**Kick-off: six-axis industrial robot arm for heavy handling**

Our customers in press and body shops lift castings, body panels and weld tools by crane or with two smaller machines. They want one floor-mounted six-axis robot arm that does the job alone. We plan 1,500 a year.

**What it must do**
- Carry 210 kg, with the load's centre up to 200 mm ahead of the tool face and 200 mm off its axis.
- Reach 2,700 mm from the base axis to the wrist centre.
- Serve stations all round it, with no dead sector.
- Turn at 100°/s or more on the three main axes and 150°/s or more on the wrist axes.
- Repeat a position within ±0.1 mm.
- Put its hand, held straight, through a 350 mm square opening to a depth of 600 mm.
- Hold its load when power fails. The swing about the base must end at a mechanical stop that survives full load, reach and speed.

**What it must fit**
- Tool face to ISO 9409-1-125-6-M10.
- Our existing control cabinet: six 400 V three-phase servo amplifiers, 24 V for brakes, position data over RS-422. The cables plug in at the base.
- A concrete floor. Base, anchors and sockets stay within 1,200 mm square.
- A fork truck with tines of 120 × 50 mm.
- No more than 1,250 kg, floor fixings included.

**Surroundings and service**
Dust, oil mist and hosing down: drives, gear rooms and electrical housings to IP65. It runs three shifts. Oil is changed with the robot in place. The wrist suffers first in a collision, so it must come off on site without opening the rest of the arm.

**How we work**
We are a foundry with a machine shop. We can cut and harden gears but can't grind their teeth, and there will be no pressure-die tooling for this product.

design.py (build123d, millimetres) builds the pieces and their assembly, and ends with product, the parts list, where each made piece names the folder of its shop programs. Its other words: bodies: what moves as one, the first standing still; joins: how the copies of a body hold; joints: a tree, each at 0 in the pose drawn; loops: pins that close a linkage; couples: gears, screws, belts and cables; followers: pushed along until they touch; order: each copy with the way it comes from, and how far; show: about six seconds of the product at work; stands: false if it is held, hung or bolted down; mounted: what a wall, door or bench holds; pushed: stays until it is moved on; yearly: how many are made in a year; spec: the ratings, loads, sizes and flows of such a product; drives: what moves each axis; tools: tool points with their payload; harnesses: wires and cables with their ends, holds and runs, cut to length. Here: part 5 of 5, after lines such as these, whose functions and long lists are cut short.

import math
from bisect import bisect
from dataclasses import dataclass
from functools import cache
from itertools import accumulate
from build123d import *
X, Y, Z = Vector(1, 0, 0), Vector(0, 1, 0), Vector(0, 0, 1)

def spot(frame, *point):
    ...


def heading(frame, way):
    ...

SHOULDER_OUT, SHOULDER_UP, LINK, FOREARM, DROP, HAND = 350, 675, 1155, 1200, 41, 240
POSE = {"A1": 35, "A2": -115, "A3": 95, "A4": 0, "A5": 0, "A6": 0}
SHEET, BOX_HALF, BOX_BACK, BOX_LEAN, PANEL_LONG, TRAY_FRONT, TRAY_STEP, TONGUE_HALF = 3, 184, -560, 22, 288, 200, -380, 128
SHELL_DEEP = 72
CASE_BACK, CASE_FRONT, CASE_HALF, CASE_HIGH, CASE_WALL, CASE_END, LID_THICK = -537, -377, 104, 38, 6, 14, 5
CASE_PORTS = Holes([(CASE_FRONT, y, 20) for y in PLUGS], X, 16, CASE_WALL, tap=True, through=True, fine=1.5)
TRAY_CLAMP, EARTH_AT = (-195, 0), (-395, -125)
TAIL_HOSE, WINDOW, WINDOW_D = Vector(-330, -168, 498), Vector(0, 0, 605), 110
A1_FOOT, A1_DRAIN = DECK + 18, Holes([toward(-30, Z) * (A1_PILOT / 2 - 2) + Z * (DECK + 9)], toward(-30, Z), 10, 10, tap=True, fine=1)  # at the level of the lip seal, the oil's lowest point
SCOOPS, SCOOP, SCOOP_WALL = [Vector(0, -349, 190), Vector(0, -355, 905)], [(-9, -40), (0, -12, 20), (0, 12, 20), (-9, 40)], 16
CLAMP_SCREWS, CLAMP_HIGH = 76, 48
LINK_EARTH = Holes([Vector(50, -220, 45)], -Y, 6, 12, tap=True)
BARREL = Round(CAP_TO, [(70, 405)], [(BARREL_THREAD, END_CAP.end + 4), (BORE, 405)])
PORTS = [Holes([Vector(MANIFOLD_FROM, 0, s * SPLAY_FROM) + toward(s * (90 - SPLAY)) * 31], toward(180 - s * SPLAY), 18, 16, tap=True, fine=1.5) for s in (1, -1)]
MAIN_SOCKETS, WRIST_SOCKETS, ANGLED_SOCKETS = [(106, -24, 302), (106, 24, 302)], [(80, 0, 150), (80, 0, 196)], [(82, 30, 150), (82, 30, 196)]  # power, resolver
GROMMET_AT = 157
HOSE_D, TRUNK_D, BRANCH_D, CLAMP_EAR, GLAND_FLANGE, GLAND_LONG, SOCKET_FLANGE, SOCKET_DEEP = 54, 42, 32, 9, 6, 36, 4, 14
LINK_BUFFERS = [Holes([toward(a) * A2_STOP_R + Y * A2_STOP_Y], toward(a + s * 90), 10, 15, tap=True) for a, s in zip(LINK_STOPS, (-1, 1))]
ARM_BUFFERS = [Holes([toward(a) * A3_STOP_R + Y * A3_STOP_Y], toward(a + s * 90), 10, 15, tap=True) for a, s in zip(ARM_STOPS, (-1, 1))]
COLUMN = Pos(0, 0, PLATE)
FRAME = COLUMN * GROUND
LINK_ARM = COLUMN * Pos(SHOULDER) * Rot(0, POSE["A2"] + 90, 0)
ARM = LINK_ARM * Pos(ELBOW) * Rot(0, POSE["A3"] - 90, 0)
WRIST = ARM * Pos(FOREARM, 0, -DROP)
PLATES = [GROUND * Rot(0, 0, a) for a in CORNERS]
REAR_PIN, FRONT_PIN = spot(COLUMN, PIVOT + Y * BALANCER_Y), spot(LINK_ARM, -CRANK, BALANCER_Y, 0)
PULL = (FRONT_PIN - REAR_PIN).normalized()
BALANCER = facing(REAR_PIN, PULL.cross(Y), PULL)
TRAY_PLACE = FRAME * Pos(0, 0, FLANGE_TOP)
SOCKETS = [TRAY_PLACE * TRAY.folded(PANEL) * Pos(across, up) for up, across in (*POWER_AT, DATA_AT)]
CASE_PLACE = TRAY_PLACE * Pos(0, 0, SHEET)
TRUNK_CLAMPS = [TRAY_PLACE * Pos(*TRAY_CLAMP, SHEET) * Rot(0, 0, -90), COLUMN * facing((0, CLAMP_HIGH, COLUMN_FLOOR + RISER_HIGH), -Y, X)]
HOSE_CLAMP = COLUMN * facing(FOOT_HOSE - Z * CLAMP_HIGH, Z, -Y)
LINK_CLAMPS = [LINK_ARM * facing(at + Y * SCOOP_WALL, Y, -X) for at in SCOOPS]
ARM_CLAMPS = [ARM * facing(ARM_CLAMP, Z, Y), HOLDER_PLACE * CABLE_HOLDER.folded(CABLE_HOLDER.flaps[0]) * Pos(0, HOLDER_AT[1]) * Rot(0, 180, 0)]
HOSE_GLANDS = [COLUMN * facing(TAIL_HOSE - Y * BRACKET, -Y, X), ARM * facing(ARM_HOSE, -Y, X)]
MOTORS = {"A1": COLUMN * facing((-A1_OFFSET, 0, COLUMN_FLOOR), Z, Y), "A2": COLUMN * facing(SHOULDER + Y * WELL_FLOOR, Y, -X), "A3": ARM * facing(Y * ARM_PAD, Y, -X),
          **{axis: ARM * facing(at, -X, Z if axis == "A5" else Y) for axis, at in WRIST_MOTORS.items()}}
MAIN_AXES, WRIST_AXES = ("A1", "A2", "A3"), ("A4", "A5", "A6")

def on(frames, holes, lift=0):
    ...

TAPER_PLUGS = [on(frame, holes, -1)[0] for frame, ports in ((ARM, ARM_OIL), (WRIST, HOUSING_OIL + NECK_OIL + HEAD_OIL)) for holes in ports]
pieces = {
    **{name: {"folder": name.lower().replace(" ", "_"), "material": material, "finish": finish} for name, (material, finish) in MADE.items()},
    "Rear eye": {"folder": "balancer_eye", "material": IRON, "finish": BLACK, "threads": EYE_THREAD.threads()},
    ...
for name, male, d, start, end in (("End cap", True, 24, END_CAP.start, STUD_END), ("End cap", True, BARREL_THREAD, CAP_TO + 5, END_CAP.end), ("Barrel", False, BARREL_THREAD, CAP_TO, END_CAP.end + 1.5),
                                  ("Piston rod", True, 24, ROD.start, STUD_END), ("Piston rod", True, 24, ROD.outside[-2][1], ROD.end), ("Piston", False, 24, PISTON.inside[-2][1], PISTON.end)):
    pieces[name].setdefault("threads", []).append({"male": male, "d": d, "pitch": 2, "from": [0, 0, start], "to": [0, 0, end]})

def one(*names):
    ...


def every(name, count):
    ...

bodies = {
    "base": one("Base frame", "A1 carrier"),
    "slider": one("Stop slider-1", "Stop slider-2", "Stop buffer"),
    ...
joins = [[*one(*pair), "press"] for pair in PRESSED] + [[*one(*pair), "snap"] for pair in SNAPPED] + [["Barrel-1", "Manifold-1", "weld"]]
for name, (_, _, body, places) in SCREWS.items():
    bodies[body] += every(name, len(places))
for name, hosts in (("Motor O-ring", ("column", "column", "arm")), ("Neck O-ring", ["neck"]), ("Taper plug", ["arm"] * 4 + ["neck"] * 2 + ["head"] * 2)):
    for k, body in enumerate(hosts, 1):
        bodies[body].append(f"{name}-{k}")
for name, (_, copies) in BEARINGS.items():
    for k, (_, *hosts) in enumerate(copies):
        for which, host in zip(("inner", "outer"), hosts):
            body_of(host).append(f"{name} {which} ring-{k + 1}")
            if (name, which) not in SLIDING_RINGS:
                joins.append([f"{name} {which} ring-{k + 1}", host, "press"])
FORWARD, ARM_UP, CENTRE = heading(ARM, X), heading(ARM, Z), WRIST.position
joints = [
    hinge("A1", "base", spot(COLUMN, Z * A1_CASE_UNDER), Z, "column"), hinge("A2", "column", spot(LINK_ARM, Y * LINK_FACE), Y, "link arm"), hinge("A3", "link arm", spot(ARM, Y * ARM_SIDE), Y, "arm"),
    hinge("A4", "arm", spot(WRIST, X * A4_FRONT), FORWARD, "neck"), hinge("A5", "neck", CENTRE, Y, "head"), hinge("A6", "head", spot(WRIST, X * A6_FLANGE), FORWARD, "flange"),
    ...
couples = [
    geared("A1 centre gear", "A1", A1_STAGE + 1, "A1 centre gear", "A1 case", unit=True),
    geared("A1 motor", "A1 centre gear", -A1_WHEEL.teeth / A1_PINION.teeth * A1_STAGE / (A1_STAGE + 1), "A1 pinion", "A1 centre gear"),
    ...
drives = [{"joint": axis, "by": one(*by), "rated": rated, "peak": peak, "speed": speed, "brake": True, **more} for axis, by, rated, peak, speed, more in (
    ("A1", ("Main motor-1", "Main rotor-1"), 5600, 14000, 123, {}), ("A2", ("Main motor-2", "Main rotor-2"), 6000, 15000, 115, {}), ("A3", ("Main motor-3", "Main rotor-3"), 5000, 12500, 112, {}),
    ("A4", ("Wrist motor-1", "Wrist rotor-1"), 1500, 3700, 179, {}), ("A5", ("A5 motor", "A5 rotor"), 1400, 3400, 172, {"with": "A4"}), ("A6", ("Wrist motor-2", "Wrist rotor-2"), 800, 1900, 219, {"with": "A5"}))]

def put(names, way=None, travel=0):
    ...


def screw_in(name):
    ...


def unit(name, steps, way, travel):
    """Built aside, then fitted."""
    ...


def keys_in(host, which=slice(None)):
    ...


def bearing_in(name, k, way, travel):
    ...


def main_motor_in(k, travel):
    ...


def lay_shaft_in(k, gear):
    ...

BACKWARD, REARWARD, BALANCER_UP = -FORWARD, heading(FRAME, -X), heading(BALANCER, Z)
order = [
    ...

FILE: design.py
    *unit("sliding stop", [put("Stop buffer"), put("Stop slider-1", heading(FRAME, Y), 10), put("Stop slider-2", heading(FRAME, -Y), 10)], Z, 120), put("Stop cover", Z, 20),
    *unit("turntable", [
        put(["A1 carrier", "A1 case", "A1 centre gear"]), put("A1 O-ring", Z, 40), *unit("column with tube", [put("Rotating column"), put("Cable tube", Z, 520)], Z, 180),
        screw_in("A1 case screw"), put("Stop dog", -Z, 60), screw_in("Dog screw"),
        put("A1 seal", -Z, 30), put(every("Oil plug", 2), Z, 30), put("Drain plug-1", heading(FRAME, A1_DRAIN.out), 12), put("Gauge cartridge-1", Z, 70), put("Zero stud-1", -Y, 15)], Z, 120),
    screw_in("A1 carrier screw"), put("Tail guard", -Y, 150), put("Window grommet", Y, 40),
    *unit("riser", [put("Riser bracket"), put("Trunk clamp-2", -Y, 20), screw_in("Riser clamp screw")], Z, 350), screw_in("Riser screw"),
    *main_motor_in(1, 350),
    *unit("link", [
        put("Link arm"), *unit("A2 gear unit", [put(["A2 carrier", "A2 case", *every("A2 crank", 3)]), put("A2 O-ring", -Y, 70)], Y, 130),
        screw_in("A2 case screw"), put("Carrier O-ring-2", Y, 20), put(["Oil plug-3", "Oil plug-4"], -Y, 20), put(["Gauge cartridge-2", "Gauge cartridge-3"], -Y, 70),
        *(put(f"Buffer-{k + 1}", heading(LINK_ARM, holes.out), 15) for k, holes in enumerate(LINK_BUFFERS))], -Y, 250),
    screw_in("A2 carrier screw"), *main_motor_in(2, 300),
    *unit("forearm", [
        put("Arm housing"), put("A3 seal", -Y, 100), *unit("A3 gear unit", [put(["A3 carrier", "A3 case", *every("A3 crank", 3)]), put("A3 O-ring", Y, 70)], -Y, 130),
        screw_in("A3 case screw"), put("Carrier O-ring-3", -Y, 20),
        *(put(f"Buffer-{k + 3}", heading(ARM, holes.out), 15) for k, holes in enumerate(ARM_BUFFERS)), put(["Zero stud-2", "Cap stud"], -Y, 20), put("Gauge cap", -Y, 20)], Y, 100),
    screw_in("A3 carrier screw"),
    *unit("drive shafts", [
        put("A4 tube"), bearing_in("6911", 1, BACKWARD, 60), put("Bearing retainer", BACKWARD, 50), keys_in("A4 tube"), put("A4 wheel", BACKWARD, 45), put("A4 coupling", FORWARD, 35),
        *unit("middle shaft", [put("A5 tube"), bearing_in("6807", 3, FORWARD, 350)], FORWARD, 910), bearing_in("6807", 1, BACKWARD, 80), bearing_in("6807", 2, BACKWARD, 80),
        keys_in("A5 tube"), put("A5 wheel", BACKWARD, 25), put("A5 coupling", FORWARD, 30), put("Coupling set screw-1", -Y, 8),
        *unit("inner shaft", [put("A6 shaft"), bearing_in("6902", 2, FORWARD, 150), keys_in("A6 shaft", slice(1, 2)), put("Coupling", FORWARD, 25), put("Coupling set screw-2", Y, 8)], FORWARD, 1000),
        bearing_in("6902", 1, BACKWARD, 200), keys_in("A6 shaft", slice(1)), put("A6 wheel", BACKWARD, 40), bearing_in("Tail", 1, BACKWARD, 12)], BACKWARD, 1000),
    screw_in("Retainer screw"), *main_motor_in(3, 260),
    *unit("wrist", [
        put("Wrist neck"), bearing_in("6910", 1, -Y, 30), put("A5 seal", -Y, 15), put("Zero stud-3", -Y, 15),
        *unit("quill", [
            put("A5 stub"), bearing_in("6007", 1, BACKWARD, 70), put("Quill", FORWARD, 220), bearing_in("6007", 2, FORWARD, 40), put("Quill seal", BACKWARD, 50), keys_in("A5 stub"), put("Large bevel-1", FORWARD, 30),
            *unit("inner stub", [put("A6 stub"), bearing_in("Nose", 1, FORWARD, 30), put("Bevel shim", FORWARD, 25), keys_in("A6 stub", slice(1, 2)), put("Small bevel-1", FORWARD, 25)], FORWARD, 310),
            bearing_in("6802", 1, BACKWARD, 45), put("Stub seal", BACKWARD, 40), keys_in("A6 stub", slice(1)), put("Quill O-ring", FORWARD, 210)], BACKWARD, 230), screw_in("Quill screw"),
        *unit("A4 gear unit", [put(["A4 case", "A4 carrier", "A4 input"]), put("A4 O-ring", BACKWARD, 140), put("Neck O-ring", FORWARD, 10)], BACKWARD, 110),
        screw_in("Neck screw"), put("Wrist housing", BACKWARD, 150), put("A4 seal", BACKWARD, 70), keys_in("A4 input")], FORWARD, 240),
    screw_in("Wrist screw"), put("Gauge holder", ARM_UP, 10), screw_in("Gauge holder screw"), put("Short gauge-1", ARM_UP, 30), put("Swivel head", FORWARD, 200),
    *unit("A5 gear unit", [put(["A5 case", "A5 carrier", "A5 input"]), put("A5 O-ring", -Y, 30), put("Large bevel-2", -Y, 30)], Y, 80), screw_in("A5 carrier screw"), put("Round cover", Y, 30), screw_in("A5 case screw"),
    *lay_shaft_in(1, "Lay wheel"), *lay_shaft_in(2, "Lay pinion"), put(every("Sleeve screw", 8), -Y, 45), put("Oval cover", -Y, 20), screw_in("Oval cover screw"),
    put(["Short gauge-2", "Drain plug-2"], -Y, 50),
    *unit("A6 gear unit", [put(["A6 case", "A6 carrier", "A6 input"]), put("A6 O-ring", BACKWARD, 70), put("Small bevel-4", BACKWARD, 25),
                           put("Bevel end washer", BACKWARD, 10), screw_in("Bevel end screw")], FORWARD, 80), screw_in("A6 case screw"),
    put("Dowel-3", FORWARD, 20), put("Tool flange", FORWARD, 20), screw_in("Flange screw"),
    *({"put": one(f"{axis} belt"), "in_place": "wound"} for axis in WRIST_AXES), put(every("Dowel", 2), BACKWARD, 20),
    put("Motor plate", BACKWARD, 20), screw_in("Motor plate screw"), put("Cable holder", BACKWARD, 20), screw_in("Holder screw"), put("Arm clamp-2", Y, 20), screw_in("Holder clamp screw"),
    *(step for k, (axis, motor, rotor) in enumerate((("A4", "Wrist motor-1", "Wrist rotor-1"), ("A5", "A5 motor", "A5 rotor"), ("A6", "Wrist motor-2", "Wrist rotor-2")), 1)
      for step in unit(f"{axis} drive", [put([motor, rotor]), put(f"Wrist motor key-{k}", ARM_UP, 8), put(f"{axis} pinion", FORWARD, 80), put(f"Pinion set screw-{k}", ARM_UP, 10)], BACKWARD, 100)),
    put(every("Wrist motor washer", 12), BACKWARD, 240), screw_in("Wrist motor screw"), *(put(f"Taper plug-{k}", heading(place, Z), 12) for k, place in enumerate(TAPER_PLUGS, 1)),
    {"group": "balancer", "steps": [
        put("Manifold"), put("Barrel", -PULL, 30),
        *unit("gland", [put("Rod gland"), put("Gland seal", -PULL, 20), put("Rod seal", PULL, 30), put("Rod wiper", PULL, 10), put("Rod guide ring", -PULL, 30)], PULL, 30),
        screw_in("Rod gland screw"), put("Rod boot", PULL, 25),
        *unit("plunger", [put("Piston rod"), *unit("piston", [put("Piston"), put("Thread seal", PULL, 10), put("Piston seal", PULL, 30), put("Piston guide ring", -PULL, 20)], -PULL, 50)], -PULL, 490),
        put("End cap", -PULL, 25), put("Breather", -PULL, 8), put("Eye nut-1", -PULL, 50), put("Eye nut-2", PULL, 50),
        put("Rear eye", -PULL, 40), put("Rod eye", PULL, 40), bearing_in("Eye", 1, -Y, 60), bearing_in("Eye", 2, -Y, 60),
        put(["Eye spacer-1", "Fork spacer-1"], Y, 12), put(["Eye spacer-2", "Fork spacer-2"], -Y, 12),
        *(put(f"Accumulator-{k + 1}", heading(BALANCER, port.out), 15) for k, port in enumerate(PORTS)),
        put("Gallery plug-1", BALANCER_UP, 12), put("Gallery plug-2", -BALANCER_UP, 12), put(["Pressure gauge", "Filling valve"], -Y, 12)]},
    {"put": ["@balancer"], "turn": {"at": FRONT_PIN, "axis": Y, "angle": 10}, "path": [PULL * -140, Y * -200]},
    put("Pivot pin-1", -Y, 170), put("Pin set screw", Z, 30), put("Pivot cap", -Y, 10), screw_in("Pivot cap screw"), put("Pivot pin-2", -Y, 170), put("Pin keeper", -Y, 10), screw_in("Keeper screw"),
    *unit("outrigger", [put("Hose outrigger"), put("Hose clamp-1", Z, 10), screw_in("Outrigger clamp screw")], -Y, 30), screw_in("Outrigger screw"),
    put("Arm bracket", ARM_UP, 20), screw_in("Arm bracket screw"), put("Arm clamp", ARM_UP, 20), screw_in("Arm clamp screw"),
    {"group": "connector module", "steps": [
        put("Connector tray"), put("Tray edge guard", heading(FRAME, X), 300), put(["Motor socket", "Wrist socket", "Data socket"], heading(SOCKETS[0], -Z), 20), put(every("Socket shell", 2), heading(SOCKETS[0], Z), 20),
        screw_in("Socket screw"), put(every("Socket nut", 12), heading(SOCKETS[0], Z), 75),
        *unit("resolver box", [
            put("Board case"), put(every("Case socket", 7), heading(FRAME, X), 15), put(every("Board post", 4), Z, 40), put("Resolver board", Z, 40), screw_in("Board screw"),
            put("Lid gasket", Z, 10), put("Case lid", Z, 10), screw_in("Lid screw")], heading(FRAME, X), 760), screw_in("Case screw"),
        put("Trunk clamp-1", Z, 10), screw_in("Tray clamp screw"), put(every("Tray clamp nut", 2), -Z, 10)]},
    {"put": ["@connector module"], "path": [Z * 10, REARWARD * 630]}, {"put": one("Earth screw"), "path": [Z * 20, heading(FRAME, Y * -350)]},
    put("Link earth screw", -Y, 160), *({"put": [f"Tray screw-{k + 1}"], "path": [Z * 20, heading(FRAME, Y * s * 320)]} for k, s in enumerate((-1, 1))),
    # The cable set is drawn in. Its hinged glands, clamp and guide are closed round the hose outside the castings, then set in place through the nearest mouth and screwed from outside.
    put("Hose gland-1", -Y, 200), screw_in("Tail gland screw"), put("Hose gland-2", -Y, 20), screw_in("Arm gland screw"),
    {"put": one("Link clamp"), "path": [Y * 17, heading(LINK_ARM, -Z * (SCOOPS[0].Z + 80)), -Y * 200]},
    {"put": one("Hose guide"), "path": [Y * 19, heading(LINK_ARM, Z * (LINK - SCOOPS[1].Z)), -Y * 120]}, screw_in("Link clamp screw"),
    *({"put": [f"Elbow cap-{k}"], "path": [-Y * 25, heading(LINK_ARM, X * s * 160)]} for k, s in ((1, 1), (2, -1))), screw_in("Elbow cap screw"), {"put": one("Edge guard"), "in_place": "wound"},
    put("Box hood", REARWARD, 360), screw_in("Hood screw"),
    # On site the plates are anchored to the floor and the robot is lowered onto them
    *(step for k in (1, 2) for step in unit(f"pinned plate {k}", [put(f"Floor plate-{2 * k}"), put(f"Locating pin-{k}", Z, 30)], -Z, 50)), put(["Floor plate-1", "Floor plate-3"], -Z, 20),
    *({"put": every(name, 4 * count)[k * count:(k + 1) * count], "path": [Z * 60, heading(plate, X * 300)]}
      for k, plate in enumerate(PLATES) for name, count in (("Base washer", 2), ("Base bolt", 2), ("Anchor", 3), ("Anchor washer", 3), ("Anchor nut", 3))),
]

# ---------------------------------------------------------------- wiring
# The controller stands in a cabinet of its own, with the six drives, the brake outputs and the stop circuit; its cables end at the three sockets of the connector box.
# Main motor rails: 3 x 400 V from each drive, 18 A at rated torque and 48 A at peak (1.55 Nm/A; the drive weakens the field above 4000 rpm), through the motor socket's 70 A contacts, 6 mm2 cores and M40 plugs.
# Wrist motor rails: 3 x 400 V from each drive, 10 A at rated torque and 23 A at peak (0.92 Nm/A), through the wrist socket's 40 A contacts, 2.5 mm2 cores and M23 plugs.
# Brake rail: 24 V from the cabinet's brake outputs through the same sockets, at most 1.5 A a brake, on a pair in each motor cable; the stop circuit cuts drives and brake rail.
# Signal rail: 24 V 0.5 A through the data socket to the resolver board (1 A fuse), which feeds and reads each motor's resolver and thermistor; each winding has its own twisted pair.
# Screens: every cable's screen is clamped all round at both ends, in the metal plugs and in the glands of the socket shells.
# Earth: from the motor socket to the screw through tray and base frame and to the one on the link arm; column and arm are earthed through their motors' bare flanges.
DATA_NETS = ["+24V", "GND", "TX+", "TX-", "RX+", "RX-"]
PAIR_COLOURS = ("white", "brown", "green", "yellow", "grey", "pink", "blue", "red")


def resolver_nets(k):
    return ["EXC+", "EXC-", f"SIN{k}+", f"SIN{k}-", f"COS{k}+", f"COS{k}-", f"TEMP{k}", "GND"]


def paired(nets, amps):
    return [[net, str(pin), str(pin), colour, amps] for pin, (net, colour) in enumerate(zip(nets, PAIR_COLOURS), 1)]


def end_on(copy, by, frame, at, out, **more):
    return {"on": copy, "by": by, "at": spot(frame, at), "out": heading(frame, out), **more}


def hold(frame, at, along, by=None):
    return {"at": spot(frame, at), "along": heading(frame, along).normalized(), **({"by": by} if by else {})}


def led(frame, *points):
    return [spot(frame, point) for point in points]


CASE_SOCKETS = on(CASE_PLACE, CASE_PORTS)
ends = {name: end_on(socket, "heavy-duty", SOCKETS[k], Z * (SHEET + SHELL_DEEP), Z, drawn=f"Socket shell-{k + 1}", amps=amps, mm2=size, keyed="by its inserts")
        for k, (name, socket, amps, size) in enumerate((("X30", "Motor socket-1", 70, 6), ("X34", "Wrist socket-1", 40, 4)))}
cables = []
for k, motor in enumerate(one("Main motor-1", "Main motor-2", "Main motor-3", "Wrist motor-1", "A5 motor", "Wrist motor-2"), 1):
    mouths, out = (MAIN_SOCKETS, X) if k <= 3 else (ANGLED_SOCKETS, Y) if k == 5 else (WRIST_SOCKETS, X)
    socket, plug, size, d, amps = ("X30", "M40 6", 6, 15, 18) if k <= 3 else ("X34", "M23 6", 2.5, 11.5, 10)
    ends[f"XM{k}"] = end_on(motor, plug, MOTORS[f"A{k}"], mouths[0], out, keyed="by length and label")
    ends[f"XP{k}"] = end_on(motor, "M23 12", MOTORS[f"A{k}"], mouths[1], out, keyed="by length and label")
    ends[f"XR{k}"] = end_on(f"Case socket-{k}", "M12 8", CASE_SOCKETS[k - 1], Z * SOCKET_DEEP, Z, keyed="by length and label")
    power = [(f"U{k}", "black", amps), (f"V{k}", "brown", amps), ("PE", "green-yellow", 0), (f"BRAKE{k}+", "red 1.5 mm2", 1.5), (f"BRAKE{k}-", "blue 1.5 mm2", 1.5), (f"W{k}", "grey", amps)]
    cables += [{"kind": f"6x{size} screened servo robot cable 1000 V", "d": d, "from": socket, "to": f"XM{k}",
                "cores": [[net, str(pin + 6 * ((k - 1) % 3)), str(pin), colour, load] for pin, (net, colour, load) in enumerate(power, 1)]},
               {"kind": "8x0.14 screened twisted-pair robot cable", "d": 5.4, "from": f"XR{k}", "to": f"XP{k}", "cores": paired(resolver_nets(k), 0.05)}]
ends["link earth"] = end_on("Link earth screw-1", "ring M6", LINK_ARM, LINK_EARTH.spots[0], Z, row=-Y)
holds = {
    "foot": hold(TRUNK_CLAMPS[0], (0, -30, CLAMP_HIGH), Y),
    "tray": hold(TRUNK_CLAMPS[0], Z * CLAMP_HIGH, Y, "Trunk clamp-1"), "riser": hold(TRUNK_CLAMPS[1], Z * CLAMP_HIGH, Y, "Trunk clamp-2"),
    "column": hold(COLUMN, (0, 50, 576), (0, 3, 2)), "window": hold(COLUMN, WINDOW + Y * GROMMET_AT, Y, "Window grommet-1"),
    "tail": hold(HOSE_GLANDS[0], Z * GLAND_LONG / 2, Z, "Hose gland-1"), "outrigger": hold(HOSE_CLAMP, Z * CLAMP_HIGH, Y, "Hose clamp-1"),
    "shoulder": hold(LINK_CLAMPS[0], Z * CLAMP_HIGH, Y, "Link clamp-1"), "bracket": hold(HOSE_GLANDS[1], Z * GLAND_LONG / 2, -Z, "Hose gland-2"),
    "arm": hold(ARM_CLAMPS[0], Z * CLAMP_HIGH, Y, "Arm clamp-1"), "elbow": hold(ARM_CLAMPS[1], Z * CLAMP_HIGH, Y, "Arm clamp-2"),
}
runs = [
    *({"via": [socket, 255, "foot"], "cover": "ties"} for socket in ("X30", "X34")), *([f"XR{k}", long, "foot"] for k, long in enumerate((135, 120, 110, 110, 110, 120), 1)),
    ["foot", 30, "tray", 1140, *led(FRAME, (-90, -40, 65), (30, -135, 58), (160, -65, 60), (115, 50, 100), (8, 10, 185), (0, 0, 400)), "riser", 124, "column", 114, "window"],
    *([plug, long, *led(COLUMN, (x, y, 690), (-60, y + 35, 625)), "window"] for plug, long, x, y in (("XM1", 420, -130, 275), ("XP1", 355, -170, 235))), ["XM2", 255, "window"], ["XP2", 278, "window"],
    {"via": ["column", 655, *led(COLUMN, (-50, 115, 585), (-130, 120, 560), (-230, 118, 530), (-310, 60, 505), (-330, -40, 498)), "tail"], "cover": "braid"},
    {"via": ["tail", 385, *led(COLUMN, (-285, -330, 478)), "outrigger", 830, *led(COLUMN, (150, -385, 445), (330, -345, 510), (335, -290, 700)), "shoulder",
             1795, *led(LINK_ARM, (0, -284, 500), (0, -300, 900), (0, -280, 1045), (0, -330, 1135), (40, -410, 1205), (190, -400, 1275), (320, -240, 1295)), "bracket"], "cover": "conduit 40"},
    {"via": ["bracket", 365, *led(ARM, (305, 25, 172), (230, 58, 190)), "arm", 345, *led(ARM, (-90, 135, 178)), "elbow"], "cover": "braid"},
    *([plug, long, *led(ARM, (-310, 360, z)), "elbow"] for plug, long, z in (("XM3", 460, 30), ("XP3", 400, 65))),
    *([plug, long, *led(ARM, (-300, 205, 105)), "elbow"] for plug, long in (("XM4", 390), ("XP4", 400), ("XM5", 345), ("XP5", 375), ("XM6", 200), ("XP6", 245))),
    ["link earth", 195, "shoulder"],
]
harnesses = [
    {"name": "Cable set", "after": "Tray screw-2", "ends": ends, "holds": holds, "runs": runs, "cables": cables, "wires": [["PE", "X30.19", "link earth.1", "2.5 mm2 flex green-yellow"]]},
    {"name": "Data lead", "after": "Tray clamp screw-1", "runs": [["X31", 390, *led(FRAME, (-410, 118, 190), (-370, 120, 150), (-290, 125, 120), (-255, 100, 80)), "XR7"]],
     "ends": {"X31": end_on("Data socket-1", "mould", SOCKETS[2], Z * SOCKET_DEEP, Z), "XR7": end_on("Case socket-7", "M12 8", CASE_SOCKETS[6], Z * SOCKET_DEEP, Z, keyed="by its coding")},
     "cables": [{"kind": "6x0.25 screened twisted-pair cable", "d": 5.8, "from": "X31", "to": "XR7", "cores": paired(DATA_NETS, 0.5)}]},
    *({"name": f"Board lead {k}", "after": "Board screw-1", "runs": [["socket", 50, f"J{k}"]],
       "ends": {"socket": end_on(f"Case socket-{k}", "lead", CASE_SOCKETS[k - 1], -Z * (CASE_WALL + 2), -Z, pitch=1.3, row=heading(FRAME, Y)), f"J{k}": {"board": "Resolver board-1", "ref": f"J{k}", "keyed": "by length"}},
       "wires": [[net, f"socket.{pin}", f"J{k}.{pin}", f"AWG26 {colour}", load] for net, pin, _, colour, load in (paired(resolver_nets(k), 0.05) if k < 7 else paired(DATA_NETS, 0.5))]} for k in range(1, 8)),
    {"name": "Earth lead", "after": "Earth screw-1", "runs": [["frame", 165, "stud"]], "wires": [["PE", "frame.1", "stud.1", "6 mm2 green-yellow"]],
     "ends": {"frame": end_on("Socket shell-1", "ferrule", SOCKETS[0], (-49, -21.5, 25), -Y), "stud": end_on("Earth screw-1", "ring M6", TRAY_PLACE, (*EARTH_AT, SHEET), -X, row=Z)}},
]

product = {
    "name": "Six-axis industrial robot, 210 kg at 2700 mm",
    "yearly": 1500,
    "pieces": pieces,
    "bodies": bodies,
    "joins": joins,
    "joints": joints,
    "loops": [{"between": ["rod", "link arm"], "at": FRONT_PIN, "axis": Y}],
    "couples": couples,
    "followers": [{"joint": "slider", "between": [plate, "Stop dog-1"], "pushed": True} for plate in every("Stop slider", 2)],
    "drives": drives,
    "tools": [{"on": "Tool flange-1", "at": spot(WRIST, X * HAND), "payload_kg": 210}],
    "harnesses": harnesses,
    "order": order,
    "stands": False,
    "mounted": every("Floor plate", 4) + every("Anchor", 12),
    "show": [{"move": {"A1": -35, "A2": 60, "A3": -10, "A5": 60}, "seconds": 1.5},
             {"move": {"A1": 20, "A2": 20, "A3": -25, "A4": 90, "A5": -45, "A6": 180}, "seconds": 1.5},
             {"move": {"A1": 70, "A2": 72, "A3": -35, "A4": 0, "A5": 73, "A6": -120}, "seconds": 2},
             {"move": dict.fromkeys(POSE, 0), "seconds": 1.5}],
    "spec": {"grams": 1070000 + 52000,  # the robot, and its four floor plates with their bolts
             "volts": 400, "mates": [["Tool flange-1", "PCD 125"]],
             "ip": 65,  # motors, gear rooms, board case and socket housings; the hood only keeps knocks off
             "flows": [{"of": "oil", "bar": 250, "in": spot(BALANCER, BARREL.end - 20, 0, 21), "out": spot(on(BALANCER, port)[0], Z * -15), "bore": 4} for port in PORTS],
             "loads": [{"in": "Barrel-1", "bar": 250}, {"on": "Pivot pin-1", "newtons": 46000, "way": PULL, "at": REAR_PIN}, {"on": "Pivot pin-2", "newtons": 46000, "way": -PULL, "at": FRONT_PIN},
                       {"on": "Tool flange-1", "newtons": 4200, "way": -Z, "at": spot(WRIST, X * HAND)}]},
}
